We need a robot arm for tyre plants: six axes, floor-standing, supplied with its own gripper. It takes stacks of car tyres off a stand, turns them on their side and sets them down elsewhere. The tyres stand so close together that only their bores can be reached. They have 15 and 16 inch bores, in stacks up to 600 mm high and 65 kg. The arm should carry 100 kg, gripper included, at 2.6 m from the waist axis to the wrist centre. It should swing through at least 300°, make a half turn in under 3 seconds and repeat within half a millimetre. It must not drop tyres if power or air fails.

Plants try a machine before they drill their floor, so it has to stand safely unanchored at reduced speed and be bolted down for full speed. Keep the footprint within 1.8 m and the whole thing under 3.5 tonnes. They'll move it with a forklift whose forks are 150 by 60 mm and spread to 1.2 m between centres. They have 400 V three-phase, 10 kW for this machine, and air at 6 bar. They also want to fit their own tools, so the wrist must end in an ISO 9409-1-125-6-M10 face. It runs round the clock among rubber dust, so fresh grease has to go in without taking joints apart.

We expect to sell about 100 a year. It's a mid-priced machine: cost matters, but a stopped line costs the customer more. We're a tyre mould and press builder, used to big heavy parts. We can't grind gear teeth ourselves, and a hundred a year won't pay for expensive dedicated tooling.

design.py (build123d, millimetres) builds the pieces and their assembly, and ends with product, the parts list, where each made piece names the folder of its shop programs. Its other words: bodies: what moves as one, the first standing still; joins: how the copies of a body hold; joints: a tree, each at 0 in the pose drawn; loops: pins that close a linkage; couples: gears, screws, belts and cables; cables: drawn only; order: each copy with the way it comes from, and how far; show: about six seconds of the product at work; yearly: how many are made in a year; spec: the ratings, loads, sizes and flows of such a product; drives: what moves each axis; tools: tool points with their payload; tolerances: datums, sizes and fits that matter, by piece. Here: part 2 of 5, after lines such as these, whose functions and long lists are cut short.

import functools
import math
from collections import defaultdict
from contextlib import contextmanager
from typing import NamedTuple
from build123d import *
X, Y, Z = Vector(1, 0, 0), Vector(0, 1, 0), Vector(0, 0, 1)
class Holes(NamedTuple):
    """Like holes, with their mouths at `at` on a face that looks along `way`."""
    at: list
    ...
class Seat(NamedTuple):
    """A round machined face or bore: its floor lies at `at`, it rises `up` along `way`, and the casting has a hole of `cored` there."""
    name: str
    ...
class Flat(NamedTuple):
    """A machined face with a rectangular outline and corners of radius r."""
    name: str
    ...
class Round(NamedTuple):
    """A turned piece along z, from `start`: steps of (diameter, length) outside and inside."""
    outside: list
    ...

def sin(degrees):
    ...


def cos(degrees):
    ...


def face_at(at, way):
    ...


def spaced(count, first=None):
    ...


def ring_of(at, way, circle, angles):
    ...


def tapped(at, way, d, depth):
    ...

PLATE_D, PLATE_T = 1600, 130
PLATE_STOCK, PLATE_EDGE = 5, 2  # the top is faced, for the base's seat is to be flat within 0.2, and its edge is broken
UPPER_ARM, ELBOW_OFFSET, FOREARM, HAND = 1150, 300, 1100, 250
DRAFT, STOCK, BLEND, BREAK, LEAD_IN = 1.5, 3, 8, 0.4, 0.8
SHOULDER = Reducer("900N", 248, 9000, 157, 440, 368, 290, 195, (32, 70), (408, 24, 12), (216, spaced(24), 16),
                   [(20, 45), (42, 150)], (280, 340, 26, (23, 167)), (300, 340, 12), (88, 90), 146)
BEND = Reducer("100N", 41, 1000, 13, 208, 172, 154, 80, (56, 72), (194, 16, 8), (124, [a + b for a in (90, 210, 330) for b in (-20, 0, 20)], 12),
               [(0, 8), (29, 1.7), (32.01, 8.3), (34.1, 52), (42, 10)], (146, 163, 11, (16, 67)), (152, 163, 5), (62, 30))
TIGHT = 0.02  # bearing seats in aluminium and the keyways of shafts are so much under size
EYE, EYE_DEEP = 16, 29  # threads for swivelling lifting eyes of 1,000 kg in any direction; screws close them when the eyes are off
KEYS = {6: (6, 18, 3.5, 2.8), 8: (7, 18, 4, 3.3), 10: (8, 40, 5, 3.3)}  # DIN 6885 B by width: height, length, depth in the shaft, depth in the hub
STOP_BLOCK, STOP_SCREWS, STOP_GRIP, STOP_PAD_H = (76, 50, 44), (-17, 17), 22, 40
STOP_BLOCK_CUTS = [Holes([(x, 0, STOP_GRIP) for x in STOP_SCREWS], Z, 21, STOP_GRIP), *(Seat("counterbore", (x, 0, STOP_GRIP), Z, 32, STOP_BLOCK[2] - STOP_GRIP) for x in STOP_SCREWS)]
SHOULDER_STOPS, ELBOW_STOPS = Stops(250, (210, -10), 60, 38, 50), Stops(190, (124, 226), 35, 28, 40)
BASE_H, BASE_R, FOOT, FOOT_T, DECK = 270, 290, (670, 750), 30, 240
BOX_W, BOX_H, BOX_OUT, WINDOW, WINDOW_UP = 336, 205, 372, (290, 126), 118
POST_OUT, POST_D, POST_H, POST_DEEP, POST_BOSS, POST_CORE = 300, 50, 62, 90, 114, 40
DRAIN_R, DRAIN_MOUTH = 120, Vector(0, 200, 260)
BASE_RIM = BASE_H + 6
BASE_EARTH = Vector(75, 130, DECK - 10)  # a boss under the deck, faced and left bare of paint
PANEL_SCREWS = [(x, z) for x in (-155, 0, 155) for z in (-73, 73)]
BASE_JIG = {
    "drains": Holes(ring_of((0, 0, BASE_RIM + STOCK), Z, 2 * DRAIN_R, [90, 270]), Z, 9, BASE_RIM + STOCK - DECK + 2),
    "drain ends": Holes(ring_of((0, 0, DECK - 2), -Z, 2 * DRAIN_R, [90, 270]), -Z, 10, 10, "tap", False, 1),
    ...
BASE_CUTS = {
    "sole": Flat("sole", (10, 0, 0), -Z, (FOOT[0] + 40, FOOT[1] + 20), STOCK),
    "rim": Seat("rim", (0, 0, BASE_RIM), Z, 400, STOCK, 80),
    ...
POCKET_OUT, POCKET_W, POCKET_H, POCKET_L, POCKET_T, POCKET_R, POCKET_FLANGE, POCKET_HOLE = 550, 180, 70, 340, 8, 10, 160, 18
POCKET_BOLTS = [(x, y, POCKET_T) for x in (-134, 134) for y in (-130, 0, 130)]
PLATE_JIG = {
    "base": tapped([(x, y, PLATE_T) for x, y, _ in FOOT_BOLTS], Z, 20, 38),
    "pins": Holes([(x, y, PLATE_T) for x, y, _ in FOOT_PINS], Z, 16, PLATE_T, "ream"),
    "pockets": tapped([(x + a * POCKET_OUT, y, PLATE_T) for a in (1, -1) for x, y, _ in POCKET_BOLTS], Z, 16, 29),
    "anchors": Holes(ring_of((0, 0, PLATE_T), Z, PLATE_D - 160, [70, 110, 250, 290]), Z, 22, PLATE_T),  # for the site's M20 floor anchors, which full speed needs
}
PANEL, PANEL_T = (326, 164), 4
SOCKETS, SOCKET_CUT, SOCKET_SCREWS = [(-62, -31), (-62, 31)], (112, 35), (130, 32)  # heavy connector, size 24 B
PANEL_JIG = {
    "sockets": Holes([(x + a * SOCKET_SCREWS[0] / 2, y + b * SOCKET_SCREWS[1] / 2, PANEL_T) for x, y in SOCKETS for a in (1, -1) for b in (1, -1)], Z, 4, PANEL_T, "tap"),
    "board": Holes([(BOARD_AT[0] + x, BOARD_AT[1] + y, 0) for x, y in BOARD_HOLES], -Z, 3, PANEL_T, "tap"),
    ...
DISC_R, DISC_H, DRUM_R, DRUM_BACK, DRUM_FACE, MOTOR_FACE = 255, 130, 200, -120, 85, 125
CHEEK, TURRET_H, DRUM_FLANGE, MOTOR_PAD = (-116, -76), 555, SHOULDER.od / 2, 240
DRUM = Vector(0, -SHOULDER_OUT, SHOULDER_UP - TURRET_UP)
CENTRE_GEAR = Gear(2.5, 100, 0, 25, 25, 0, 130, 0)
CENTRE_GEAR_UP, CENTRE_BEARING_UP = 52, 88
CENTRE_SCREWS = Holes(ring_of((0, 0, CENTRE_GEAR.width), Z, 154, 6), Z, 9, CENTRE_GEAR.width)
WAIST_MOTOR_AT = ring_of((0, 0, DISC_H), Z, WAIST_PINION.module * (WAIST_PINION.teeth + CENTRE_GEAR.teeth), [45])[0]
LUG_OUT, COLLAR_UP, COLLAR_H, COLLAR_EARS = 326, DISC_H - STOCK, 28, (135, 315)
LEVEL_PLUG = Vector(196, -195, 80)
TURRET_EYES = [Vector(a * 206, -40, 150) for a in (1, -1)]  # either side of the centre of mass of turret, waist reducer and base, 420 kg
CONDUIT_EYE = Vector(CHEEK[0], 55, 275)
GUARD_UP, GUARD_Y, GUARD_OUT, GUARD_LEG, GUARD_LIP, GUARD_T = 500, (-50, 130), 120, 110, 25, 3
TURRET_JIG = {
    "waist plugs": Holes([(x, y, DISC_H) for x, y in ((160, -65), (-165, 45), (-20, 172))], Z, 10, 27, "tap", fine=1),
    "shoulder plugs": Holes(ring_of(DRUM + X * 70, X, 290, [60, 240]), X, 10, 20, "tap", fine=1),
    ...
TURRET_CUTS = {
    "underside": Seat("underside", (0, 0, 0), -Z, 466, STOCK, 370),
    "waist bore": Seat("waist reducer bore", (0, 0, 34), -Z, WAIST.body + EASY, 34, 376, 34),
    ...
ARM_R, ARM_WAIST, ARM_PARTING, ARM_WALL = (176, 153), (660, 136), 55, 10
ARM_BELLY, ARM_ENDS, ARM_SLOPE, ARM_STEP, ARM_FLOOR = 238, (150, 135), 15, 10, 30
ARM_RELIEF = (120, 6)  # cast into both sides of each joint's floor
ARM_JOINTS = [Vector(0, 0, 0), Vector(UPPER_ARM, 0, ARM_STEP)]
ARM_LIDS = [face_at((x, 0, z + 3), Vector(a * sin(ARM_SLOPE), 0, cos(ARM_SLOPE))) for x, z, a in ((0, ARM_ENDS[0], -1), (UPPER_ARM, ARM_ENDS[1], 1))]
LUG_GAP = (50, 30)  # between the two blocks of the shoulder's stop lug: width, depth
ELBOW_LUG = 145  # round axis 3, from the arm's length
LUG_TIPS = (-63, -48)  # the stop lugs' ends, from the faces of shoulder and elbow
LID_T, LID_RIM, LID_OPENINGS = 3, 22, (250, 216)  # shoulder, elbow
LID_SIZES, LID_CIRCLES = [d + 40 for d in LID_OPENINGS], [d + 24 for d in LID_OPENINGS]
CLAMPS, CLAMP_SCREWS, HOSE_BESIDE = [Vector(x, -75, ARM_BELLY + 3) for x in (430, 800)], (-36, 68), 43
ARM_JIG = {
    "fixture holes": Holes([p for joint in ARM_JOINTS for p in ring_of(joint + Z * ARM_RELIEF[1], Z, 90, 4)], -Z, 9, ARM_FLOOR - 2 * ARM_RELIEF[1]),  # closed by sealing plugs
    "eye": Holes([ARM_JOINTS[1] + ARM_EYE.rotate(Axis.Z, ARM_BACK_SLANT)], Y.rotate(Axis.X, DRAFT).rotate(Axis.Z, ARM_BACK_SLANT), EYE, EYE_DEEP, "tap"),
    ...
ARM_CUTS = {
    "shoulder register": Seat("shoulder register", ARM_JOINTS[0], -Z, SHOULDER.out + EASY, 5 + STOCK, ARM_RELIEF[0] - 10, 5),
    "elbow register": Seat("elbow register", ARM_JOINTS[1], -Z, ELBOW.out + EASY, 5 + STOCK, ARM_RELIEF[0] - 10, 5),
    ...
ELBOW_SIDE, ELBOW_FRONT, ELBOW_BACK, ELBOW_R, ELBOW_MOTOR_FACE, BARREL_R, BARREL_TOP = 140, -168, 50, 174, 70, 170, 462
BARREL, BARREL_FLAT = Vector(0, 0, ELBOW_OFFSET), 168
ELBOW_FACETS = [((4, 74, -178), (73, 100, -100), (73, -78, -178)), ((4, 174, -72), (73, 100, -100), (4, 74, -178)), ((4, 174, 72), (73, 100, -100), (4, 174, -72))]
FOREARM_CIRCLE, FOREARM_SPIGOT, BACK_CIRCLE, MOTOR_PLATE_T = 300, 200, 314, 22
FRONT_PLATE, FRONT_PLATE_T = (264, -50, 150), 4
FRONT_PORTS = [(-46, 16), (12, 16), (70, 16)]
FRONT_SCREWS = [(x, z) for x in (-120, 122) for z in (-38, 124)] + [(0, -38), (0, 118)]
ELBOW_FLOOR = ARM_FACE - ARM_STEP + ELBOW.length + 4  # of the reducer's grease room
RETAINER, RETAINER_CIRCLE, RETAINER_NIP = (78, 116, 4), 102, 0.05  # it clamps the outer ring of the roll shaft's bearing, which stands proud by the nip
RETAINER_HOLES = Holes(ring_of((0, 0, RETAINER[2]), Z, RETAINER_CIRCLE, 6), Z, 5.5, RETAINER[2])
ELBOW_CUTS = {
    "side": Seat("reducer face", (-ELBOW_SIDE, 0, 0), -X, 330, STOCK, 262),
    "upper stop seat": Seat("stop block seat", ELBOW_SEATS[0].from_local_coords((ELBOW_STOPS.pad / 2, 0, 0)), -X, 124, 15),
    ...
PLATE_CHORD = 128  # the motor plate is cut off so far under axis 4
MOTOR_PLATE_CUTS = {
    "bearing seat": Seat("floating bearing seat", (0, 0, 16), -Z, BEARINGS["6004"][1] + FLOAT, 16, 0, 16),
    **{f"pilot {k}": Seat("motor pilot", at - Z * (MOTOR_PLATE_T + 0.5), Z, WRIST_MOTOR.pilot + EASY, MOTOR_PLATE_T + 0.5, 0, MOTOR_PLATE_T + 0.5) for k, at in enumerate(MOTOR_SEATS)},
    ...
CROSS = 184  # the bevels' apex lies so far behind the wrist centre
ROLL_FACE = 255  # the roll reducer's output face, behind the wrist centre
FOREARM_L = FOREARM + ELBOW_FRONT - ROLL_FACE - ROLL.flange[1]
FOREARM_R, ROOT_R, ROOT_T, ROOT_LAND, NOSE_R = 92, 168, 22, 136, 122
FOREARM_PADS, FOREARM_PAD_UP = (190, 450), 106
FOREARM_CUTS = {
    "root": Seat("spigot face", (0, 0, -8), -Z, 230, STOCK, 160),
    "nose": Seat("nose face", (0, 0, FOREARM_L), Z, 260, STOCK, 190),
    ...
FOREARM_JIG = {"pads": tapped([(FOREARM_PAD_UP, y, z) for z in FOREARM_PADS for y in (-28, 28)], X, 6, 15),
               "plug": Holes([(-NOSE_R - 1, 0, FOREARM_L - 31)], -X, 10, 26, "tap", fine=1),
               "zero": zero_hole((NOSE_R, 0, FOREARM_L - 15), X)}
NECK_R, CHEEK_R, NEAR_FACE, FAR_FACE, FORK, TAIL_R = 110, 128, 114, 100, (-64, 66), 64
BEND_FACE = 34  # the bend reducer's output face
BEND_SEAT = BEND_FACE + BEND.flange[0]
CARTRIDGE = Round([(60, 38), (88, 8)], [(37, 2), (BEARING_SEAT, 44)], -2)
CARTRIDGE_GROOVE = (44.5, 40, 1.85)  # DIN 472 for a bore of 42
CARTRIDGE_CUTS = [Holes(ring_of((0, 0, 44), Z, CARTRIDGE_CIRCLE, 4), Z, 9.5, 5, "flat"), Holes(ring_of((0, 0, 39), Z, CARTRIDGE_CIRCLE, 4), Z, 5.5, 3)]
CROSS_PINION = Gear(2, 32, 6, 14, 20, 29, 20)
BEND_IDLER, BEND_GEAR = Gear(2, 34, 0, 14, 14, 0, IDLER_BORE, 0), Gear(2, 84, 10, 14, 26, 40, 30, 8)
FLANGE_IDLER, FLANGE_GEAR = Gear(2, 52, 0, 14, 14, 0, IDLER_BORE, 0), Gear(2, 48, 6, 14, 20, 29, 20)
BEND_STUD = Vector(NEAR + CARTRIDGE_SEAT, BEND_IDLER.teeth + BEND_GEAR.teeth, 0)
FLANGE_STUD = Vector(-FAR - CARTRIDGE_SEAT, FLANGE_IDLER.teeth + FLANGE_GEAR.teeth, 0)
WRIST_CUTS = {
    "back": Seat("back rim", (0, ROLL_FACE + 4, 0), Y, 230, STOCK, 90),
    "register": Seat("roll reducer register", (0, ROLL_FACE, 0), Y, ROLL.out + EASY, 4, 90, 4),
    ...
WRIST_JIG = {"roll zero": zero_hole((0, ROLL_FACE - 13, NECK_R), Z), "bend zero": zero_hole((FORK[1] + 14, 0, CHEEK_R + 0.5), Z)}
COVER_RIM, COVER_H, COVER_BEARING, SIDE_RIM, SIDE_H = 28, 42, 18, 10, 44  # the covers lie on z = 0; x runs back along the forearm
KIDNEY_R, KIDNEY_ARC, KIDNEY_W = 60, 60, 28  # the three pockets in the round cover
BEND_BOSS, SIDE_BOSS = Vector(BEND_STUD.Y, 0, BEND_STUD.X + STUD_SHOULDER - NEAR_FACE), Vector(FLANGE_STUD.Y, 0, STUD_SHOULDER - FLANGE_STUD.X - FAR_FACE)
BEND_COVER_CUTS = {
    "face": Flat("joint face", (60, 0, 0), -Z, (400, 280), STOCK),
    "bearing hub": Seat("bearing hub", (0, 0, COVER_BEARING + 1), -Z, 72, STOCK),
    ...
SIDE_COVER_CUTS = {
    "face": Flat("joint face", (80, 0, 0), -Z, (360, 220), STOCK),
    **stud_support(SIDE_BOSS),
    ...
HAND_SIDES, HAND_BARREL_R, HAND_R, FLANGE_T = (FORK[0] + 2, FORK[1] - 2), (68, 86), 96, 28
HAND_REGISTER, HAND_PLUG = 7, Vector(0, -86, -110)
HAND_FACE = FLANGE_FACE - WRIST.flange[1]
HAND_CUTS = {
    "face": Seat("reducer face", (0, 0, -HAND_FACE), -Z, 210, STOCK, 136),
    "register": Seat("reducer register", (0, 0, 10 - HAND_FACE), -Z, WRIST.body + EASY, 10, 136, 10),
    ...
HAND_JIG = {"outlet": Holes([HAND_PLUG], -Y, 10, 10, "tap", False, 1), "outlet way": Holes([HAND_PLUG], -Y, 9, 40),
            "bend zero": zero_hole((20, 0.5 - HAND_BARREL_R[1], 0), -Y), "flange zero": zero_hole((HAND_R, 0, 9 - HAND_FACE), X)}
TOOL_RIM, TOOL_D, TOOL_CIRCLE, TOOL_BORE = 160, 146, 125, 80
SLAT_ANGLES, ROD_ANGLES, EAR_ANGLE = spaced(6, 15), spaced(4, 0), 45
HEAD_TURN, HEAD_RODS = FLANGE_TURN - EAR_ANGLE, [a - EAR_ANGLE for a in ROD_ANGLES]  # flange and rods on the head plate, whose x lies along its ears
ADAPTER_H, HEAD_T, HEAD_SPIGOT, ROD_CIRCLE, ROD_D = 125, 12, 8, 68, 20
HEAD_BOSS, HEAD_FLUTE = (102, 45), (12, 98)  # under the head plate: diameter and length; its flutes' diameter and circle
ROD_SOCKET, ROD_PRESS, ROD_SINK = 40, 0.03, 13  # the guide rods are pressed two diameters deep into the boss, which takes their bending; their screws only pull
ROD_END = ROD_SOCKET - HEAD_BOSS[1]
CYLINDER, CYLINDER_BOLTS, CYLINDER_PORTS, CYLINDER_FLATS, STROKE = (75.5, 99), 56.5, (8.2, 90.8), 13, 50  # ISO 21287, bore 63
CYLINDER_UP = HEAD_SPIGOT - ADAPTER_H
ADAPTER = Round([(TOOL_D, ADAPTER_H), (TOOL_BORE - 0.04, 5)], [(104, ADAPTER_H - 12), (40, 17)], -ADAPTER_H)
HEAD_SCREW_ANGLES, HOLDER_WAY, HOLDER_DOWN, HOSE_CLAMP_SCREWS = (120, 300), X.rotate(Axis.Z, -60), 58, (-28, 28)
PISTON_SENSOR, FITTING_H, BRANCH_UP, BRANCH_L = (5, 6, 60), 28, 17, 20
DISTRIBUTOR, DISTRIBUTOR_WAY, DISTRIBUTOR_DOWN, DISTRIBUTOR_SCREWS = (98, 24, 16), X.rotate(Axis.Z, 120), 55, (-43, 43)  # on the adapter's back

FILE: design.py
DISTRIBUTOR_PORTS = {"trunk": (29, 12, Y), "piston": (12, 8, -Y), "tyre 1": (-2, 8, Y), "tyre 2": (-16, 8, -Y), "spare": (-30, 8, Y)}  # place, thread, the way its lead leaves
PLUG_UP, PLUG_REACH = 15, 22
SLOT_FLOOR = 1 + PISTON_SENSOR[0] - CYLINDER[0] / 2
ADAPTER_JIG = {
    "ports": Holes([(TOOL_D / 2, 0, CYLINDER_UP + z) for z in CYLINDER_PORTS], X, 20, 23),
    "sensor lead": Holes([(-TOOL_D / 2, 0, -30)], -X, 8, 22),
    "head plate": tapped(ring_of((0, 0, -ADAPTER_H), Z, TOOL_CIRCLE, HEAD_SCREW_ANGLES), -Z, 6, 15),
    "hose holder": Holes([HOLDER_WAY * TOOL_D / 2 + Z * (z - HOLDER_DOWN) for z in HOSE_CLAMP_SCREWS], HOLDER_WAY, 6, 21, "tap"),
    "distributor": tapped([DISTRIBUTOR_WAY * TOOL_D / 2 + Z * (z - DISTRIBUTOR_DOWN) for z in DISTRIBUTOR_SCREWS], DISTRIBUTOR_WAY, 4, 11),
}
HEAD_EARS, HEAD_SPIGOT_D, HEAD_H = (-118, 150), ADAPTER.inside[0][0] - 0.1, HEAD_BOSS[1] + HEAD_T + HEAD_SPIGOT
SENSOR_OUT, SENSOR_TILT, WEDGE = 98, 15, (25, 3, 6)  # the beams pass between the slats and meet the tyre's wall; the wedge's tube, wall and mean height
SENSORS = [Plane(out * SENSOR_OUT + Z * HEAD_T, x_dir=out * cos(SENSOR_TILT) + Z * sin(SENSOR_TILT), z_dir=Z * cos(SENSOR_TILT) - out * sin(SENSOR_TILT))
           for out in ring_of((0, 0, 0), Z, 2, spaced(2, 0))]
HEAD_CUTS = {
    "flange": Holes(ring_of((0, 0, HEAD_T), Z, TOOL_CIRCLE, [a + HEAD_TURN for a in spaced(6)]), Z, 11, HEAD_T),
    "adapter": Holes(ring_of((0, 0, HEAD_T), Z, TOOL_CIRCLE, [a + HEAD_TURN for a in HEAD_SCREW_ANGLES]), Z, 6.6, HEAD_T),
    "rod heads": Holes(ring_of((0, 0, HEAD_T + HEAD_SPIGOT), Z, ROD_CIRCLE, HEAD_RODS), Z, 21, ROD_SINK, "flat"),
    "rods": Holes(ring_of((0, 0, HEAD_T + HEAD_SPIGOT - ROD_SINK), Z, ROD_CIRCLE, HEAD_RODS), Z, 10.5, HEAD_T + HEAD_SPIGOT - ROD_SINK - ROD_END),
    "cylinder": Holes(ring_of((0, 0, HEAD_T + HEAD_SPIGOT), Z, CYLINDER_BOLTS * math.sqrt(2), [a + HEAD_TURN for a in spaced(4)]), Z, 9, HEAD_H),
    "push rod": Holes([(0, 0, HEAD_T + HEAD_SPIGOT)], Z, 22, HEAD_H),
}
HEAD_SOCKETS = [Seat("guide rod socket", at, -Z, ROD_D - ROD_PRESS, ROD_SOCKET, 0, ROD_SOCKET) for at in ring_of((0, 0, ROD_END), Z, ROD_CIRCLE, HEAD_RODS)]
HEAD_FLUTES = Holes(ring_of((0, 0, -HEAD_BOSS[1]), Z, HEAD_FLUTE[1], spaced(4, 0)), -Z, HEAD_FLUTE[0], HEAD_BOSS[1], "flat")
HEAD_JIG = [Holes([sensor.offset(WEDGE[2] / 2).origin], sensor.z_dir, 18, HEAD_T + WEDGE[2], "tap", fine=1) for sensor in SENSORS]
HUB_R, HUB_T, PIVOT_R, LUG, PIN_D, BUSH_D = 50, 20, 64, 10, 8, 10
PIN_CLIP, PIN_PLAY = (6, 12, 0.7), 0.3  # DIN 6799: groove, outside, thickness
LINK, LINK_ANGLE, LINK_W, LINK_H, LINK_SLOT = 160, 30, 22, 16, 10.4
FIXED_HUBS = (-360, -840)
SLIDING_HUBS = [z + LINK * cos(LINK_ANGLE) for z in FIXED_HUBS]
SLAT_R = PIVOT_R + LINK * sin(LINK_ANGLE)
SLAT_ENDS, SLAT_W, SLAT_FACE, TOE = (-895, -225), 60, 20, (42, 10)
TOE_SCREWS = (-2, 12)
GUIDE_ROD_L = -FIXED_HUBS[1] - HUB_T / 2 - ADAPTER_H - HEAD_T + ROD_END
PUSH_ROD_L = -SLIDING_HUBS[0] - HUB_T / 2 - ADAPTER_H
TIE_ROD_L = FIXED_HUBS[0] - FIXED_HUBS[1] - HUB_T
GUARD_TUBE = (110, 3, 280)
TUBE_COLLAR = Round([(GUARD_TUBE[0], 12), (GUARD_TUBE[0] - 2 * GUARD_TUBE[1] - 0.4, 8)], [(24, 20)])
HUB_PIVOTS = [Holes([Vector(PIVOT_R, LUG / 2, 0).rotate(Axis.Z, a)], Y.rotate(Axis.Z, a), BUSH_D, LUG, "ream") for a in SLAT_ANGLES]
SLAT_JIG = [Holes([(0, LUG / 2, z) for z in FIXED_HUBS], Y, BUSH_D, LUG, "ream"), tapped([(x, 0, SLAT_ENDS[0]) for x in TOE_SCREWS], -Z, 5, 13)]


def rod_holes(top, d, kind):
    return Holes(ring_of((0, 0, top), Z, ROD_CIRCLE, ROD_ANGLES), Z, d, HUB_T, kind)


def set_screw_holes(radius, z):
    return [Holes([Vector(radius, 0, z).rotate(Axis.Z, a)], X.rotate(Axis.Z, a), 6, radius - (ROD_CIRCLE + ROD_D) / 2 + 1, "tap") for a in ROD_ANGLES]


def link_holes(places, d, width):
    return Holes([(x, width / 2, 0) for x in places], Y, d, width, "ream")


SLIDING_HUB_CUTS = [rod_holes(HUB_T / 2, 24, "ream"), Holes([(0, 0, HUB_T / 2)], Z, 11, HUB_T)]
MIDDLE_HUB_CUTS = [rod_holes(HUB_T / 2, ROD_D + 0.05, "ream"), Holes([(0, 0, HUB_T / 2)], Z, 22, HUB_T)]
END_HUB_CUTS = [rod_holes(HUB_T / 2, 11, "drill"), Holes([(0, 0, HUB_T / 2)], Z, 22, HUB_T)]
COLLAR_CUTS = [rod_holes(TUBE_COLLAR.end, ROD_D + 0.05, "ream")]
MIDDLE_HUB_SCREWS, COLLAR_SCREWS = set_screw_holes(HUB_R, 0), set_screw_holes(GUARD_TUBE[0] / 2, 6)
LONG_LINK_CUTS = [link_holes((0, LINK / 2, LINK), PIN_D, LINK_W)]
SHORT_LINK_CUTS = [link_holes((0,), PIN_D, LINK_W), link_holes((LINK / 2,), BUSH_D, LUG),
                   *(Flat("tongue", X * 76 + way * LUG / 2, way, (80, 40), (LINK_W - LUG) / 2, 10) for way in (Y, -Y))]
LONG_LINK_SLOTS, SHORT_LINK_SLOTS = [(-20, 26), (LINK / 2 - 21, LINK / 2 + 21), (LINK - 38, LINK + 20)], [(-20, 26)]


# ---- Features
def corners(points):
    """For each corner (x, y) or (x, y, radius) of an outline: the point, or the start, middle and end of its arc."""
    out = []
    for before, here, after in zip(points[-1:] + points[:-1], points, points[1:] + points[:1]):
        p = Vector(*here[:2])
        if len(here) == 2:
            out.append([p])
            continue
        a, b = (Vector(*before[:2]) - p).normalized(), (Vector(*after[:2]) - p).normalized()
        half = math.acos(a.dot(b)) / 2
        run = here[2] / math.tan(half)
        out.append([p + a * run, p + (a + b).normalized() * here[2] * (1 / math.sin(half) - 1), p + b * run])
    return out


def outline(points):
    spans, sides = corners(points), []
    for here, after in zip(spans, spans[1:] + spans[:1]):
        if len(here) == 3:
            sides.append(Edge.make_three_point_arc(*here))
        if (after[0] - here[-1]).length > 1e-6:
            sides.append(Edge.make_line(here[-1], after[0]))
    return Face(Wire(sides)) if Face(Wire(sides)).normal_at().Z > 0 else outline(points[::-1])


def oblong(x0, x1, y0, y1, r):
    return [(x0, y0, r), (x1, y0, r), (x1, y1, r), (x0, y1, r)]


def both_sides(half):
    """An outline that is symmetric about x, from its upper half."""
    return half + [(p[0], -p[1], *p[2:]) for p in half[::-1] if p[1]]


def turned_by(points, angle):
    return [(x * cos(angle) - y * sin(angle), x * sin(angle) + y * cos(angle), *r) for x, y, *r in points]


def round_end(x, r, first, last):
    """Corners that together give the arc of radius r about (x, 0) from one angle to another."""
    half = (last - first) / 4
    return [(x + r / cos(half) * cos(first + k * half), r / cos(half) * sin(first + k * half), r) for k in (1, 3)]


def pad(points, plane, start, end, draft=0.0, mode=Mode.ADD):
    """Extrudes an outline between two heights over a plane; it narrows by `draft` on its way."""
    sketch = plane.offset(start) * outline(points)
    extrude(sketch if end > start else -sketch, abs(end - start), taper=draft, mode=mode)


def spin(points, at=(0, 0, 0), way=Z, mode=Mode.ADD):
    """Revolves an outline of (radius, height) about the axis through `at`."""
    plane = face_at(at, way)
    section = Plane(at, x_dir=plane.x_dir, z_dir=-plane.y_dir) * outline(points)
    revolve(section, Axis(at, way), mode=mode)


def boss(at, way, d, height, draft=0.0, mode=Mode.ADD):
    spin([(0, 0), (d / 2, 0), (d / 2 - height * math.tan(math.radians(draft)), height), (0, height)], at, way, mode)


def machine(cuts):
    for cut in cuts.values() if isinstance(cuts, dict) else cuts:
        if isinstance(cut, Flat):
            w, h = cut.size
            pad(oblong(-w / 2, w / 2, -h / 2, h / 2, cut.r), face_at(cut.at, cut.way), 0, cut.up + 1, mode=Mode.SUBTRACT)
        elif isinstance(cut, Seat):
            r, top = cut.d / 2, cut.up + 1
            wall = [(r, cut.mouth - LEAD_IN), (r + LEAD_IN, cut.mouth), (r + LEAD_IN, top)] if cut.mouth else [(r, top)]
            spin([(0, 0), (r, 0), *wall, (0, top)], cut.at, cut.way, Mode.SUBTRACT)
        else:
            r, core = cut.d / 2, cut.pilot / 2
            if cut.kind == "flat" or cut.through:
                floor = [(0, -cut.depth - 0.5 * (cut.kind != "flat")), (r, -cut.depth - 0.5 * (cut.kind != "flat"))]
            else:
                floor = [(0, -cut.pilot_depth - core * math.tan(math.radians(31))), (core, -cut.pilot_depth), (core, -cut.depth), (r, -cut.depth)]
            hole = Solid.revolve(Plane.XZ * outline([*floor, (r, 0.5), (0, 0.5)]), 360, Axis.Z)
            add([face_at(p, cut.way).location * hole for p in cut.at], mode=Mode.SUBTRACT)


def contour(steps, start, side):
    """(radius, z) along a stepped outside (side 1) or bore (side -1), each outer edge broken."""
    points, z = [], start
    for k, (d, length) in enumerate(steps):
        for end, other in ((0, k - 1), (1, k + 1)):
            free = d and (not 0 <= other < len(steps) or side * (d - steps[other][0]) > 0)
            edge = [(d / 2 - side * BREAK, z + end * length), (d / 2, z + end * length + (-BREAK if end else BREAK))] if free else [(d / 2, z + end * length)]
            points += edge[::-1] if end else edge
        z += length
    return points


def turn(piece):
    bore = contour(piece.inside or [(0, piece.end - piece.start)], piece.start, -1)
    spin(contour(piece.outside, piece.start, 1) + bore[::-1])
    for root, z, width in piece.grooves:
        spin([(root / 2, z), (root / 2 + 4, z), (root / 2 + 4, z + width), (root / 2, z + width)], mode=Mode.SUBTRACT)


def hoop(inside, outside, z0, z1, mode=Mode.ADD):
    spin([(inside / 2, z0), (outside / 2, z0), (outside / 2, z1), (inside / 2, z1)], mode=mode)


def bore_groove(root, z, width):
    hoop(root - 8, root, z, z + width, Mode.SUBTRACT)


def key_plane(d, z, width):
    """The floor of a shaft's keyway, which looks along +x."""
    return Plane((d / 2 - KEYS[width][2], 0, z), x_dir=Z, z_dir=X)


def shaft_keyway(d, z, width=6):
    """Its round ends lie beyond the key, which bears over its whole length."""
    half, end = (width - TIGHT) / 2, (KEYS[width][1] + width) / 2
    pad(oblong(-end, end, -half, half, half), key_plane(d, z, width), 0, KEYS[width][2] + 0.2, mode=Mode.SUBTRACT)


def hub_keyway(d, z0, z1, width=6):
    pad(both_sides([(0, width / 2), (d / 2 + KEYS[width][3], width / 2)]), Plane.XY, z0, z1, mode=Mode.SUBTRACT)


def end_thread(z, way, d=8, depth=16):
    return tapped([(0, 0, z)], way, d, depth)


def half_tooth(module, teeth, radius, backlash):
    """Half the angle of a 20 degree involute tooth at a radius, in radians."""
    base = module * teeth / 2 * cos(20)
    pressure = math.acos(min(base / radius, 1))
    return (math.pi / 2 - backlash / module) / teeth + math.tan(math.radians(20)) - math.radians(20) - math.tan(pressure) + pressure


BACKLASH = 0.02  # modules off each tooth's thickness; after hardening a gear shop grinds the flanks to ISO 1328 grade 6, good for 15 m/s


def flank_point(module, teeth, tooth, radius, side):
    angle = 2 * math.pi * tooth / teeth + side * half_tooth(module, teeth, radius, BACKLASH * module)
    return Vector(radius * math.cos(angle), radius * math.sin(angle))


def gear_outline(module, teeth):
    pitch, point = module * teeth / 2, functools.partial(flank_point, module, teeth)
    root, tip = pitch - 1.25 * module, pitch + module
    foot, sides = max(root, pitch * cos(20)), []
    for k in range(teeth):
        for side in (-1, 1):
            sides.append(Edge.make_spline([point(k, foot + (tip - foot) * (n / 6) ** 2, side) for n in range(7)]))
            if foot > root:
                sides.append(Edge.make_line(point(k, root, side), point(k, foot, side)))
        sides += [Edge.make_line(point(k, tip, -1), point(k, tip, 1)), Edge.make_line(point(k, root, 1), point(k + 1, root, -1))]
    return Face(Wire(sides))


def gear_blank(gear):
    steps = [(gear.hub, gear.at), (gear.module * (gear.teeth + 2), gear.width), (gear.hub, gear.length - gear.at - gear.width)]
    idler = gear in (BEND_IDLER, FLANGE_IDLER)
    return Round([s for s in steps if s[1]], [(37, 2), (gear.bore, gear.length - 2)] if idler else [(gear.bore, gear.length)])


def make_gear(gear):
    with BuildPart() as wheel:
        turn(gear_blank(gear))
        gaps = Face(Wire.make_circle(gear.module * (gear.teeth / 2 + 2)), [gear_outline(gear.module, gear.teeth).outer_wire()])
        extrude(Pos(0, 0, gear.at) * gaps, gear.width, dir=Z, mode=Mode.SUBTRACT)
        if gear.key:
            hub_keyway(gear.bore, 0, gear.length, gear.key)
        if gear is CENTRE_GEAR:
            machine([CENTRE_SCREWS])
    return wheel.part


def make_turned(piece, cuts=(), keys=(), hub=CROSS_PINION, inside_groove=None):
    """`hub` is a gear that the keys fit."""
    with BuildPart() as part:
        turn(piece)
        for z in keys:
            shaft_keyway(hub.bore, z, hub.key)
        if inside_groove:
            bore_groove(*inside_groove)
        machine(cuts)
    return part.part


def make_flat(points, thickness, holes, windows=(), cuts=()):
    """A laser-cut piece; holes are (x, y, diameter)."""
    with BuildPart() as plate:
        pad(points, Plane.XY, 0, thickness)
        for window in windows:
            pad(window, Plane.XY, 0, thickness, mode=Mode.SUBTRACT)
        machine([Holes([(x, y, thickness)], Z, d, thickness) for x, y, d in holes])
        machine(cuts)
    return plate.part


def disc(d):
    return oblong(-d / 2, d / 2, -d / 2, d / 2, d / 2)


# ---- Plate and base
def make_ballast_plate():
    with BuildPart() as plate:
        boss((0, 0, 0), Z, PLATE_D, PLATE_T)
        chamfer(plate.edges().sort_by(Axis.Z)[-1], PLATE_EDGE)
        machine(PLATE_JIG)
    return plate.part


def make_fork_pocket():
    w, h, t, r = POCKET_W / 2, POCKET_H, POCKET_T, POCKET_R
    right = [(w, h, r), (w, 0, r + t), (POCKET_FLANGE, 0), (POCKET_FLANGE, t), (w + t, t, r), (w + t, h + t, r + t)]
    with BuildPart() as pocket:
        pad(right + [(-p[0], *p[1:]) for p in right[::-1]], Plane.XZ, -POCKET_L / 2, POCKET_L / 2)
        machine([Holes(POCKET_BOLTS, Z, POCKET_HOLE, t)])
    return pocket.part


@functools.cache
def base_skin():
    with BuildPart() as skin:
        spin([(0, 0), (BASE_R + 14, 0), (BASE_R + 14, FOOT_T - 1), (BASE_R, FOOT_T + 1, 12), (BASE_R - 10, 222, 40), (192, 254, 12), (188, BASE_RIM + STOCK), (0, BASE_RIM + STOCK)])
        pad(oblong(-FOOT[0] / 2, FOOT[0] / 2, -FOOT[1] / 2, FOOT[1] / 2, 60), Plane.XY, -STOCK, FOOT_T, 3)
        pad([(-BOX_W / 2 - 6, 0), (BOX_W / 2 + 6, 0), (BOX_W / 2, BOX_H, 12), (-BOX_W / 2, BOX_H, 12)], Plane.XZ, -BOX_OUT, -150)
        boss((POST_OUT, 0, -STOCK), Z, POST_BOSS, BASE_RIM + 2 * STOCK, DRAFT)
        fillet(skin.edges(Select.NEW), BLEND)
        pad(oblong(-16, 16, 170, DRAIN_MOUTH.Y + 0.5, 6), Plane.XY, DECK, DRAIN_MOUTH.Z + 12, DRAFT)
    return skin.part


@functools.cache
def base_room():
    (w, h), under = WINDOW, BASE_RIM - POST_DEEP - 12
    with BuildPart() as room:
        spin([(0, -STOCK - 1), (BASE_R - 13, -STOCK - 1), (BASE_R - 24, 210, 28), (180, DECK - 2, 20), (46, DECK - 2), (46, BASE_RIM + STOCK + 1), (0, BASE_RIM + STOCK + 1)])
        pad(oblong(-w / 2, w / 2, WINDOW_UP - h / 2, WINDOW_UP + h / 2, 14), Plane.XZ, -BOX_OUT - 1, -150)
        boss(BASE_EARTH + Z * 9, -Z, 26, 9 + STOCK, 5, Mode.SUBTRACT)
        boss((POST_OUT, 0, under), Z, POST_BOSS - 14, BASE_RIM - under, mode=Mode.SUBTRACT)
        spin([(0, -STOCK - 1), (POST_BOSS / 2 - 14, -STOCK - 1), (POST_BOSS / 2 - 18, under, 10), (POST_CORE / 2, under), (POST_CORE / 2, BASE_RIM + STOCK + 1), (0, BASE_RIM + STOCK + 1)], (POST_OUT, 0, 0))
    return room.part


def make_base():
    with BuildPart() as base:
        add(base_skin())
        add(base_room(), mode=Mode.SUBTRACT)
        machine(BASE_JIG)
        machine(BASE_CUTS)
    return base.part


PANEL_FLAT = dict(
    points=oblong(-PANEL[0] / 2, PANEL[0] / 2, -PANEL[1] / 2, PANEL[1] / 2, 9), thickness=PANEL_T, holes=[(x, y, 6.6) for x, y in PANEL_SCREWS],
    windows=[oblong(x - SOCKET_CUT[0] / 2, x + SOCKET_CUT[0] / 2, y - SOCKET_CUT[1] / 2, y + SOCKET_CUT[1] / 2, 2) for x, y in SOCKETS], cuts=PANEL_JIG)


def make_connector_plate():
    return make_flat(**PANEL_FLAT)


def make_stop_block():
    with BuildPart() as block:
        Box(*STOP_BLOCK, align=(Align.CENTER, Align.CENTER, Align.MIN))
        machine(STOP_BLOCK_CUTS)
    return block.part


# ---- Turret
@functools.cache
def turret_skin():
    web = [(-400, 125), (-240, 8, 20), (-150, 8), (-185, 175), (-250, 130)]
    hump = [(-400, 450), (-205, 570, 170), (10, 520, 130), (222, 125, 30), (222, 60), (-200, 60)]
    gusset = [(-220, 455), (-90, 400, 80), (-68, 110), (-280, 110)]
    with BuildPart() as skin:
        spin([(0, -STOCK), (228, -STOCK), (228, 4), (DISC_R, 10, 6), (DISC_R, DISC_H - 12, 16), (0, DISC_H - 1)])
        boss(DRUM + X * (DRUM_BACK - STOCK), -X, SHOULDER.od + 10, 80, -DRAFT, Mode.SUBTRACT)  # room for the reducer's flange
        for side in (78, -112):  # the web comes before the drum, which by itself would only graze the disc's rim
            pad(web, Plane.YZ, 0, side, DRAFT)
        spin([(0, DRUM_BACK - STOCK), (DRUM_FLANGE, DRUM_BACK - STOCK), (DRUM_FLANGE + 1, CHEEK[1] - 4, 4), (DRUM_R - 1, CHEEK[1] - 4, BLEND), (DRUM_R + 1.5, 0), (DRUM_R - 1, DRUM_FACE, 12), (170, DRUM_FACE, 6), (163, 70, 6),
              (MOTOR_PAD / 2 + 2, 70, BLEND), (MOTOR_PAD / 2, MOTOR_FACE + STOCK), (0, MOTOR_FACE + STOCK)], DRUM, X)
        pad(hump, Plane.YZ, CHEEK[1], CHEEK[0], DRAFT)
        pad(disc(700), Plane.XY, TURRET_H, TURRET_H + 10, mode=Mode.SUBTRACT)  # a flat to stand on under the mill
        pad(gusset, Plane.YZ, 42, 66, DRAFT)
        pad([(-366, 212), (-212, 36), (-192, 50), (-346, 226)], Plane.YZ, 0, MOTOR_FACE - STOCK, DRAFT)  # rib under the motor's pad
        spin([(0, -110), (31, -110), (28, 0, 6), (0, 0)], LEVEL_PLUG, X)
        for angle in SHOULDER_STOPS.angles:  # ears of the stop blocks
            pad(turned_by(both_sides([(SHOULDER_STOPS.radius + 32, 44, 16), (150, 120)]), angle), face_at(DRUM, X), CHEEK[1], DRUM_BACK - STOCK, 2)
        pad([(-235, 12), (-262, 12, 6), (-268, -44, 8), (-LUG_OUT, -44, 8), (-LUG_OUT, 44, 20), (-235, 100)], Plane.XZ, -21, 21)  # waist stop lug
        loft([Plane.YZ.offset(x) * outline(oblong(-half, half, 10, top, 6)) for x, half, top in ((-235, 75, 104), (2 - LUG_OUT, 30, 48))])  # its bracket
        boss((0, 0, 110), Z, 166, COLLAR_UP - 110)
        pad(oblong(-91, 91, -91, 91, 20), Plane(WAIST_MOTOR_AT, x_dir=X + Y, z_dir=Z), -30, STOCK)
        for at in TURRET_JIG["waist plugs"].at:
            boss(Vector(at) - Z * 15, Z, 30, 15, 5)
            fillet(skin.edges(Select.NEW), BLEND)
        for at in TURRET_EYES:
            boss(at - Z * 36, Z, 44, 36, 5)
            fillet(skin.edges(Select.NEW), 5)
        boss(CONDUIT_EYE - X, X, 76, 42, 3, Mode.SUBTRACT)
    return skin.part


@functools.cache
def turret_rooms():
    with BuildPart() as waist:
        spin([(0, -STOCK - 1), (189, -STOCK - 1), (189, 38), (232, 44, 14), (232, 102, 36), (126, 105, 4), (124, 92, 4), (90, 92), (88, CENTRE_BEARING_UP - 2), (54, CENTRE_BEARING_UP - 2), (54, DISC_H + 4), (0, DISC_H + 4)])
        boss(WAIST_MOTOR_AT - Z * 40, Z, 72, 44)
    with BuildPart() as shoulder:
        spin([(0, DRUM_BACK - STOCK - 1), (SHOULDER.body / 2 - STOCK, DRUM_BACK - STOCK - 1), (SHOULDER.body / 2 - STOCK, -79), (187, -75), (188, 0, 20), (186, 52, 20), (66, 52, 10), (66, 100, 6), (53, 104), (53, MOTOR_FACE + STOCK + 1), (0, MOTOR_FACE + STOCK + 1)], DRUM, X)
    return waist.part, shoulder.part


def make_turret():
    with BuildPart() as turret:
        add(turret_skin())
        add(list(turret_rooms()), mode=Mode.SUBTRACT)
        machine(TURRET_JIG)
        machine(TURRET_CUTS)
    return turret.part


def make_harness_guard():
    """Its leg lies on x = 0, its roof under z = 0."""
    reach, t = GUARD_OUT - CHEEK[1], GUARD_T
    with BuildPart() as guard:
        pad([(0, -GUARD_LEG), (t, -GUARD_LEG), (t, -t, t), (reach - t, -t, t), (reach - t, -GUARD_LIP), (reach, -GUARD_LIP), (reach, 0, 2 * t), (0, 0, 2 * t)], Plane.XZ, -GUARD_Y[1], -GUARD_Y[0])
        machine([Holes([(t, y, z - GUARD_UP) for _, y, z in TURRET_JIG["guard"].at], X, 9, t)])
    return guard.part


# ---- Upper arm
def arm_body(wall, inner_face, edge_radii):
    """The arm's outside, or with a wall the room in it: the drafted side view, cut to the front view, its edges rounded."""
    (r0, r1), (waist_at, waist) = (r - wall for r in ARM_R), ARM_WAIST
    leaves = [math.degrees(math.atan2(waist - wall, waist_at - x) + side * math.acos(r / math.hypot(waist - wall, waist_at - x))) for x, r, side in ((0, r0, 1), (UPPER_ARM, r1, -1))]
    side_view = both_sides(round_end(UPPER_ARM, r1, 0, leaves[1]) + [(waist_at, waist - wall, 3000)] + round_end(0, r0, leaves[0], 180))
    rise, over = math.tan(math.radians(ARM_SLOPE)), 200
    outer_face = [(UPPER_ARM + over, ARM_ENDS[1] - over * rise - wall), (UPPER_ARM - (ARM_BELLY - ARM_ENDS[1]) / rise, ARM_BELLY - wall, 900),
                  ((ARM_BELLY - ARM_ENDS[0]) / rise, ARM_BELLY - wall, 900), (-over, ARM_ENDS[0] - over * rise - wall)]
    halves = []
    for face, top, radius in ((outer_face, 260, edge_radii[0]), ([(-over, inner_face[0][1]), *inner_face, (UPPER_ARM + over, inner_face[-1][1])], -40, edge_radii[1])):
        with BuildPart() as half:
            pad(side_view, Plane.XY, ARM_PARTING, top, DRAFT)
            pad(face + [(face[-1][0], 2 * top), (face[0][0], 2 * top)], Plane.XZ, -over, over, mode=Mode.SUBTRACT)
            fillet([e for e in half.edges() if all(abs(v.Z - ARM_PARTING) > 1 for v in e.vertices())], radius)
        halves.append(half.part)
    return halves[0] + halves[1]


def stop_lug(stops):
    """Each flank lies flat on its pad when they meet."""
    inner, reach = stops.radius - STOP_BLOCK[1] / 2, STOP_BLOCK[0] / 2 + stops.pad
    return both_sides(turned_by([(inner + stops.cover, -reach, 4), (inner, -reach, 4)], stops.meet))

@functools.cache
def arm_skin():
    with BuildPart() as skin:
        add(arm_body(0, [(190, 0, 60), (240, -15, 60), (865, -15, 30), (915, ARM_STEP, 30)], (24, 12)))
        for joint, d in zip(ARM_JOINTS, (316, 270)):
            boss(joint + Z, -Z, d, 6 + STOCK, 5)
            boss(joint - Z * 9, Z, ARM_RELIEF[0] + 10, 9 + ARM_RELIEF[1], 30, Mode.SUBTRACT)
        for lid, d in zip(ARM_LIDS, LID_SIZES):
            boss(lid.origin - lid.z_dir * 10, lid.z_dir, d + 10, 10, 20)
        for at in CLAMPS:
            pad(oblong(-24, 24, -50, 86, 10), Plane(at), -30, 0, 5)
        pad(stop_lug(SHOULDER_STOPS), Plane.XY, 0, LUG_TIPS[0], DRAFT)
        pad(oblong(SHOULDER_STOPS.radius - 30, SHOULDER_STOPS.radius + 50, -LUG_GAP[0] / 2, LUG_GAP[0] / 2, 6), Plane.XY, LUG_TIPS[0], LUG_TIPS[0] + LUG_GAP[1], 5, Mode.SUBTRACT)
        pad(turned_by(stop_lug(ELBOW_STOPS), ELBOW_LUG), Plane(ARM_JOINTS[1]), ARM_PARTING - ARM_STEP, LUG_TIPS[1], DRAFT)
    return skin.part


@functools.cache
def arm_room():
    floor = ARM_FLOOR - 1
    with BuildPart() as room:
        add(arm_body(ARM_WALL, [(140, floor, 60), (260, -3, 60), (862, -3, 40), (1000, floor + ARM_STEP, 60)], (12, 8)))
        for joint, lid, d, opening in zip(ARM_JOINTS, ARM_LIDS, LID_SIZES, LID_OPENINGS):
            boss(lid.origin - lid.z_dir * LID_RIM, lid.z_dir, d + 2, LID_RIM, mode=Mode.SUBTRACT)
            boss(joint + Z * 60, Z, opening, 150)
            boss(joint + Z * (floor - 1), Z, opening - 9, 4, 20, Mode.SUBTRACT)
            boss(joint + Z * (floor + 4), -Z, ARM_RELIEF[0] + 4, 3 + ARM_RELIEF[1], 30)
        for at in ARM_JIG["clamps"].at:
            boss(at, -Z, 24, 25, 5, Mode.SUBTRACT)
        boss(ARM_JIG["eye"].at[0], -ARM_JIG["eye"].way, 44, EYE_DEEP, 10, Mode.SUBTRACT)
    return room.part


def make_upper_arm():
    with BuildPart() as arm:
        add(arm_skin())
        add(arm_room(), mode=Mode.SUBTRACT)
        machine(ARM_JIG)
        machine(ARM_CUTS)
    return arm.part


SHOULDER_LID_FLAT, LID_FLAT = (dict(points=disc(d), thickness=LID_T, holes=[(p.X, p.Y, 6.6) for p in ring_of((0, 0, 0), Z, circle, 6)]) for d, circle in zip(LID_SIZES, LID_CIRCLES))


def make_shoulder_lid():
    return make_flat(**SHOULDER_LID_FLAT)


def make_arm_lid():
    return make_flat(**LID_FLAT)


# ---- Elbow
def facets(wall):
    """The housing narrows from the reducer's flange to the motor's pad."""
    for a, b, c in (map(Vector, corner) for corner in ELBOW_FACETS):
        pad(disc(900), Plane(a, z_dir=(b - a).cross(c - a)), -wall, 200, mode=Mode.SUBTRACT)


@functools.cache
def elbow_skin():
    front, back = ELBOW_FRONT - STOCK, ELBOW_BACK + STOCK
    side_view = [(front - 5, ELBOW_OFFSET), (front - 5, -52), (-78, -ELBOW_R - 4, 40), (74, -ELBOW_R - 4, 60), (ELBOW_R, -72, 60), (ELBOW_R, 72, 60), (92, 154, 40), (back, 166), (back, ELBOW_OFFSET)]
    with BuildPart() as skin:
        pad(side_view, Plane.YZ, 0, ELBOW_SIDE, DRAFT)
        pad(side_view, Plane.YZ, 0, -ELBOW_SIDE - STOCK, DRAFT)
        pad([(ELBOW_SIDE + 1, -108), (72, -ELBOW_R - 5), (ELBOW_SIDE + 1, -ELBOW_R - 5)], Plane.XZ, -200, 200, mode=Mode.SUBTRACT)
        pad(oblong(-150, 150, -100, 320, 1), Plane.XZ, -front, 10 - front, mode=Mode.SUBTRACT)
        facets(0)
        fillet(skin.edges(Select.NEW), BLEND)
        boss(BARREL + Y * front, Y, 2 * BARREL_R, back - front)
        pad(turned_by(both_sides([(ELBOW_STOPS.radius + 26, 22, 10), (ELBOW_STOPS.radius + 6, 42, 10), (140, 42)]), ELBOW_STOPS.angles[1]), Plane.YZ, 50 - ELBOW_SIDE, -ELBOW_SIDE - STOCK, DRAFT)  # ear of the lower stop block, proud of the housing's outline
        for way, out in ((Z, BARREL_TOP - ELBOW_OFFSET), (X, BARREL_FLAT), (-X, BARREL_FLAT)):  # the side flats are to lie on under the mill
            boss(BARREL + way * out, way, 400, 20, mode=Mode.SUBTRACT)
        pad(oblong(-98, 200, -200, 98, 20), Plane.YZ, ELBOW_SIDE + 1, ELBOW_MOTOR_FACE + STOCK, 2, Mode.SUBTRACT)
    return skin.part


@functools.cache
def elbow_rooms():
    front, back, wall = ELBOW_FRONT - STOCK - 1, ELBOW_BACK + STOCK + 1, ELBOW_FLOOR + 9
    with BuildPart() as grease:
        spin([(0, -ELBOW_SIDE - 4), (135, -ELBOW_SIDE - 4), (135, -104), (141, -101), (141, ELBOW_FLOOR, 4), (42, ELBOW_FLOOR, 4), (42, ELBOW_MOTOR_FACE + 4), (0, ELBOW_MOTOR_FACE + 4)], way=X)
    with BuildPart() as dry:
        pad([(-128, 200, 10), (-128, 140), (-148, 130, 15), (-148, -57, 20), (-68, -156, 25), (66, -156, 40), (154, -64, 40), (154, 62, 40), (82, 132, 25), (12, 155, 15), (12, 200, 10)], Plane.YZ, wall, 124)
        pad([(-152, 62, 10), (-60, 162, 10), (-152, 162, 15)], Plane.YZ, wall + 1, -90)
        boss(BARREL + Y * front, Y, 2 * BARREL_R - 26, back - front, mode=Mode.SUBTRACT)
        pad([(130, -94), (60, -166), (130, -166)], Plane.XZ, -200, 200, mode=Mode.SUBTRACT)
        facets(16)
        pad(oblong(-112, 200, -200, 112, 30), Plane.YZ, 40, 130, mode=Mode.SUBTRACT)
        boss((-60, 0, 0), X, 110, 110, mode=Mode.SUBTRACT)
        pad(oblong(wall, 110, -24, 104, 12), Plane.XZ, 140, -front)
        pad(oblong(ELBOW_FLOOR, 110, -24, 104, 12), Plane.XZ, 151, -front)
    with BuildPart() as gears:
        spin([(0, front), (95, front), (95, -132), (140, -132, 12), (140, -52, 12), (39, -52), (39, -30), (60, -30), (61, -38), (141, -38, 10), (141, back), (0, back)], BARREL, Y)
        pad(oblong(-150, 150, 100, ELBOW_OFFSET - 106, 1), Plane.XZ, -60, 45, mode=Mode.SUBTRACT)
    return grease.part, dry.part, gears.part


def make_elbow_housing():
    with BuildPart() as housing:
        add(elbow_skin())
        add(list(elbow_rooms()), mode=Mode.SUBTRACT)
        machine(ELBOW_CUTS)
    return housing.part


def front_plate_outline():
    (width, low, high), clear = FRONT_PLATE, ROOT_R + 3
    reach = math.sqrt(clear ** 2 - (ELBOW_OFFSET - high) ** 2)
    return [(-width / 2, low, 6), (width / 2, low, 6), (width / 2, high, 6), (reach, high), (0, ELBOW_OFFSET - clear ** 2 / (ELBOW_OFFSET - high), clear), (-reach, high), (-width / 2, high, 6)]


FRONT_FLAT = dict(points=front_plate_outline(), thickness=FRONT_PLATE_T, holes=[(x, y, 6.6) for x, y in FRONT_SCREWS],
                  cuts=[Holes([(x, y, FRONT_PLATE_T) for x, y in FRONT_PORTS], Z, 16, FRONT_PLATE_T, "tap", fine=1.5)])


def make_front_plate():
    return make_flat(**FRONT_FLAT)


RETAINER_FLAT = dict(points=disc(RETAINER[1]), thickness=RETAINER[2], holes=[(p.X, p.Y, RETAINER_HOLES.d) for p in RETAINER_HOLES.at] + [(0, 0, RETAINER[0])])


def make_bearing_retainer():
    return make_flat(**RETAINER_FLAT)


def motor_plate_outline():
    edge = math.degrees(math.asin(PLATE_CHORD / BARREL_R))
    return [(-BARREL_R * cos(edge), PLATE_CHORD), *round_end(0, BARREL_R, 180 - edge, 270), *round_end(0, BARREL_R, 270, 360 + edge), (BARREL_R * cos(edge), PLATE_CHORD)]


def make_motor_plate():
    with BuildPart() as plate:
        pad(motor_plate_outline(), Plane.XY, 0, MOTOR_PLATE_T)
        machine(MOTOR_PLATE_CUTS)
    return plate.part


# ---- Forearm
@functools.cache
def forearm_skin():
    nose, spigot = FOREARM_L + STOCK, FOREARM_SPIGOT / 2 + STOCK
    with BuildPart() as skin:
        spin([(0, -8 - STOCK), (spigot, -8 - STOCK), (spigot, -STOCK), (ROOT_R, -STOCK), (ROOT_R, ROOT_T + 2, 2), (132, ROOT_T + STOCK, 5), (126, 48, 30), (99, 105, 110), (FOREARM_R, 330, 900), (FOREARM_R, nose - 68, 25),
              (NOSE_R, nose - 48, 10), (NOSE_R, nose), (0, nose)])
        boss(Vector(FOREARM_JIG["plug"].at[0]) + X * 5, -X, 22, 5, 10)
        for z in FOREARM_PADS:
            pad(oblong(-42, 42, z - 22, z + 22, 10), Plane.YZ, 80, FOREARM_PAD_UP, 6)
    return skin.part


@functools.cache
def forearm_room():
    nose = FOREARM_L + STOCK + 1
    with BuildPart() as room:
        spin([(0, -12), (88, -12), (88, 12), (110, 24, 8), (110, 46, 14), (86, 100, 110), (FOREARM_R - 12, 330, 900), (FOREARM_R - 12, nose - 64, 8),
              (45, nose - 64), (45, nose - 44), (98, nose - 44, 3), (98, nose), (0, nose)])
    return room.part


def make_forearm():
    with BuildPart() as forearm:
        add(forearm_skin())
        add(forearm_room(), mode=Mode.SUBTRACT)
        spin([(FOREARM_SPIGOT / 2 - 0.02, 0), (FOREARM_SPIGOT / 2 - 0.02, LEAD_IN - 8), (FOREARM_SPIGOT / 2 - 0.02 - LEAD_IN, -8), (80, -8), (80, -12), (ROOT_R + 1, -12), (ROOT_R + 1, 0)], mode=Mode.SUBTRACT)
        hoop(2 * ROOT_LAND, 2 * ROOT_R + 2, ROOT_T, ROOT_T + 6, Mode.SUBTRACT)
        machine(FOREARM_CUTS)
        machine(FOREARM_JIG)
    return forearm.part


# ---- Wrist
def keyhole(r, tail):
    """The bend side of the wrist: a circle about axis 5 and a tail round the cross shaft."""
    meet = math.degrees(math.asin(tail / r))
    return both_sides([(CROSS + tail, tail, tail), (r * cos(meet), tail), *round_end(0, r, meet, 180)])


def far_cheek(less=0):
    return both_sides([*round_end(CROSS, TAIL_R - less, 0, 80), (-15, (TAIL_R - less + (CROSS + 15) * cos(80)) / sin(80), 150), (less - 92, 94 - less, 48 - less)])


@functools.cache
def wrist_gap():
    """The room in which the hand swings."""
    with BuildPart() as gap:
        pad(both_sides([(114, 14, 20), (150, 58, 60), (200, 145), (-140, 145)]), Plane.YZ, *FORK)
    return gap.part


@functools.cache
def wrist_skin():
    with BuildPart() as skin:
        spin([(0, 105), (70, 105), (NECK_R - 6, 164, 30), (NECK_R - 4, 222, 4), (NECK_R, 226, 2), (NECK_R, ROLL_FACE + 4 + STOCK), (0, ROLL_FACE + 4 + STOCK)], way=Y)
        add(wrist_gap(), mode=Mode.SUBTRACT)
        pad(oblong(100, 270, -60, 60, 1), Plane.YZ, -FAR_FACE - STOCK, -NECK_R - 1, mode=Mode.SUBTRACT)
        pad(keyhole(CHEEK_R + 1, TAIL_R + 1), Plane.YZ, FORK[1], NEAR_FACE + STOCK, DRAFT)
        pad(far_cheek(-1), Plane.YZ, FORK[0], -FAR_FACE - STOCK, DRAFT)
        pad(keyhole(109, 49), Plane.YZ, NEAR_FACE + STOCK + 1, BEND_STUD.X + STOCK, 3, Mode.SUBTRACT)
        boss((BEND_STUD.X + STOCK + 1, 0, 0), -X, BEND.od - 4, 17, 3, Mode.SUBTRACT)
        pad(both_sides(round_end(CROSS, 49, 0, 84) + round_end(0, 49 + CROSS * cos(84), 84, 180)), Plane.YZ, -NECK_R - 1, FLANGE_STUD.X - STOCK, 2, Mode.SUBTRACT)
    return skin.part


@functools.cache
def wrist_rooms():
    with BuildPart() as bores:
        spin([(0, -80), (27, -80), (27, 0), (BEND.body / 2 - 4, 0), (BEND.body / 2 - 4, BEND_SEAT + 4), (0, BEND_SEAT + 4)], way=X)
    with BuildPart() as bevels:
        boss((-80, CROSS, 0), X, 54, 190)
        pad(both_sides([(238, 62, 6), (174, 62, 20), (135, 20, 15)]), Plane.YZ, -38, 54)
        spin([(0, 217), (48, 217, 4), (54, 228), (68, 228, 8), (68, ROLL_FACE + 8), (0, ROLL_FACE + 8)], way=Y)
    return bores.part, bevels.part


def make_wrist_housing():
    with BuildPart() as housing:
        add(wrist_skin())
        add(list(wrist_rooms()), mode=Mode.SUBTRACT)
        machine(WRIST_CUTS)
        machine(WRIST_JIG)
    return housing.part


@functools.cache
def bend_cover_skin():
    with BuildPart() as skin:
        pad(keyhole(CHEEK_R, TAIL_R), Plane.XY, -STOCK, COVER_RIM + 7, DRAFT)
        spin([(0, COVER_RIM), (112, COVER_RIM), (110, COVER_H, 4), (30, COVER_H, 4), (23, COVER_H - 4, 6), (16, COVER_H, 4), (0, COVER_H)])
        with BuildSketch(Plane.XY.offset(COVER_H)):
            with PolarLocations(0, 3):
                SlotArc(Edge.make_circle(KIDNEY_R, start_angle=-KIDNEY_ARC / 2, end_angle=KIDNEY_ARC / 2), KIDNEY_W)
        extrude(amount=-4, taper=10, mode=Mode.SUBTRACT)
        fillet(skin.edges(Select.LAST).group_by(Axis.Z)[0], 2.5)
    return skin.part


@functools.cache
def bend_cover_room():
    hub = COVER_BEARING + 1 - STOCK
    with BuildPart() as room:
        pad(keyhole(108, 47), Plane.XY, -STOCK, 25, 3)
        fillet(room.edges().group_by(Axis.Z)[-1], 3)
        spin([(0, 24), (100, 24), (98, 32, 4), (0, 32)])
        spin([(0, 28), (15, 28, 4), (17, hub), (32, hub), (34, 32, 4), (42, 32), (42, 34), (0, 34)], mode=Mode.SUBTRACT)
        boss(BEND_BOSS - Z * STOCK, Z, 28, 10, -5, Mode.SUBTRACT)
    return room.part


def make_bend_cover():
    with BuildPart() as cover:
        add(bend_cover_skin())
        add(bend_cover_room(), mode=Mode.SUBTRACT)
        machine(BEND_COVER_CUTS)
    return cover.part


@functools.cache
def side_cover_skin():
    with BuildPart() as skin:
        pad(far_cheek(), Plane.XY, -STOCK, SIDE_H, 3)
        fillet(skin.edges().group_by(Axis.Z)[-1], 28)
    return skin.part


@functools.cache
def side_cover_room():
    with BuildPart() as room:
        pad(far_cheek(23), Plane.XY, -STOCK, SIDE_H - 10, 8)
        fillet(room.edges().group_by(Axis.Z)[-1], 8)
        boss(SIDE_BOSS - Z * STOCK, Z, 28, SIDE_H - 9, -3, Mode.SUBTRACT)
        fillet(room.edges(Select.NEW), 5)
    return room.part


def make_side_cover():
    with BuildPart() as cover:
        add(side_cover_skin())
        add(side_cover_room(), mode=Mode.SUBTRACT)
        machine(SIDE_COVER_CUTS)
    return cover.part


@functools.cache
def hand_skin():
    (far, near), (slim, wide), face = HAND_SIDES, HAND_BARREL_R, BEND_FACE + HAND_REGISTER + STOCK
    with BuildPart() as skin:
        spin([(0, -HAND_FACE - STOCK), (HAND_R, -HAND_FACE - STOCK), (HAND_R, -139, 20), (66, -100, 30), (58, -20), (0, -20)])
        spin([(0, near), (133, near), (142, 110), (0, 110)], way=X, mode=Mode.SUBTRACT)
        spin([(0, -far), (135, -far), (139, 110), (0, 110)], way=-X, mode=Mode.SUBTRACT)
        spin([(0, far - STOCK), (50, far - STOCK), (52, far + 1), (slim, far + 1, 8), (wide - 0.5, -12, 40), (wide, 0), (wide - 1, face), (0, face)], way=X)
        boss((near + 1, 0, 0), -X, BEND.body - 4, near + 1 - face, 3, Mode.SUBTRACT)
        boss(HAND_PLUG + Y * 25, -Y, 26, 25, 5)
    return skin.part


@functools.cache
def hand_room():
    with BuildPart() as room:
        spin([(0, HAND_SIDES[0] - STOCK - 1), (35, HAND_SIDES[0] - STOCK - 1), (35, -36), (54, -34, 8), (56, -8, 8), (44, -6), (44, 2, 4), (35, 4), (35, 45), (0, 45)], way=X)
        spin([(0, 0), (32, 0), (32, -51), (27, -51), (27, -95), (47, -95), (47, -130, 10), (70, -150, 8), (70, -HAND_FACE - STOCK - 1), (0, -HAND_FACE - STOCK - 1)])
    return room.part


def make_hand():
    with BuildPart() as hand:
        add(hand_skin())
        add(hand_room(), mode=Mode.SUBTRACT)
        machine(HAND_CUTS)
        machine(HAND_JIG)
    return hand.part


def make_cartridge():
    return make_turned(CARTRIDGE, CARTRIDGE_CUTS, inside_groove=CARTRIDGE_GROOVE)


# ---- Gripper
def star(radius, half, tips, root, corner):
    """A disc with straight arms, of half width `half`; tips are (angle, reach), `root` the radius where they leave the disc."""
    leave = math.degrees(math.asin((half + root) / (radius + root)))
    foot, points = (radius - half * sin(leave)) / cos(leave), []
    for (angle, reach), (after, _) in zip(tips, tips[1:] + [(tips[0][0] + 360, 0)]):
        points += turned_by([(foot, -half, root), (reach, -half, corner), (reach, half, corner), (foot, half, root)], angle) + round_end(0, radius, angle + leave, after - leave)
    return points


HEAD_OUTLINE = star(TOOL_D / 2, 16, [(0, HEAD_EARS[1]), (180, -HEAD_EARS[0])], 12, 6)
HUB_OUTLINE = star(HUB_R, LUG / 2, [(a, PIVOT_R + 9) for a in SLAT_ANGLES], 4.5, 1)
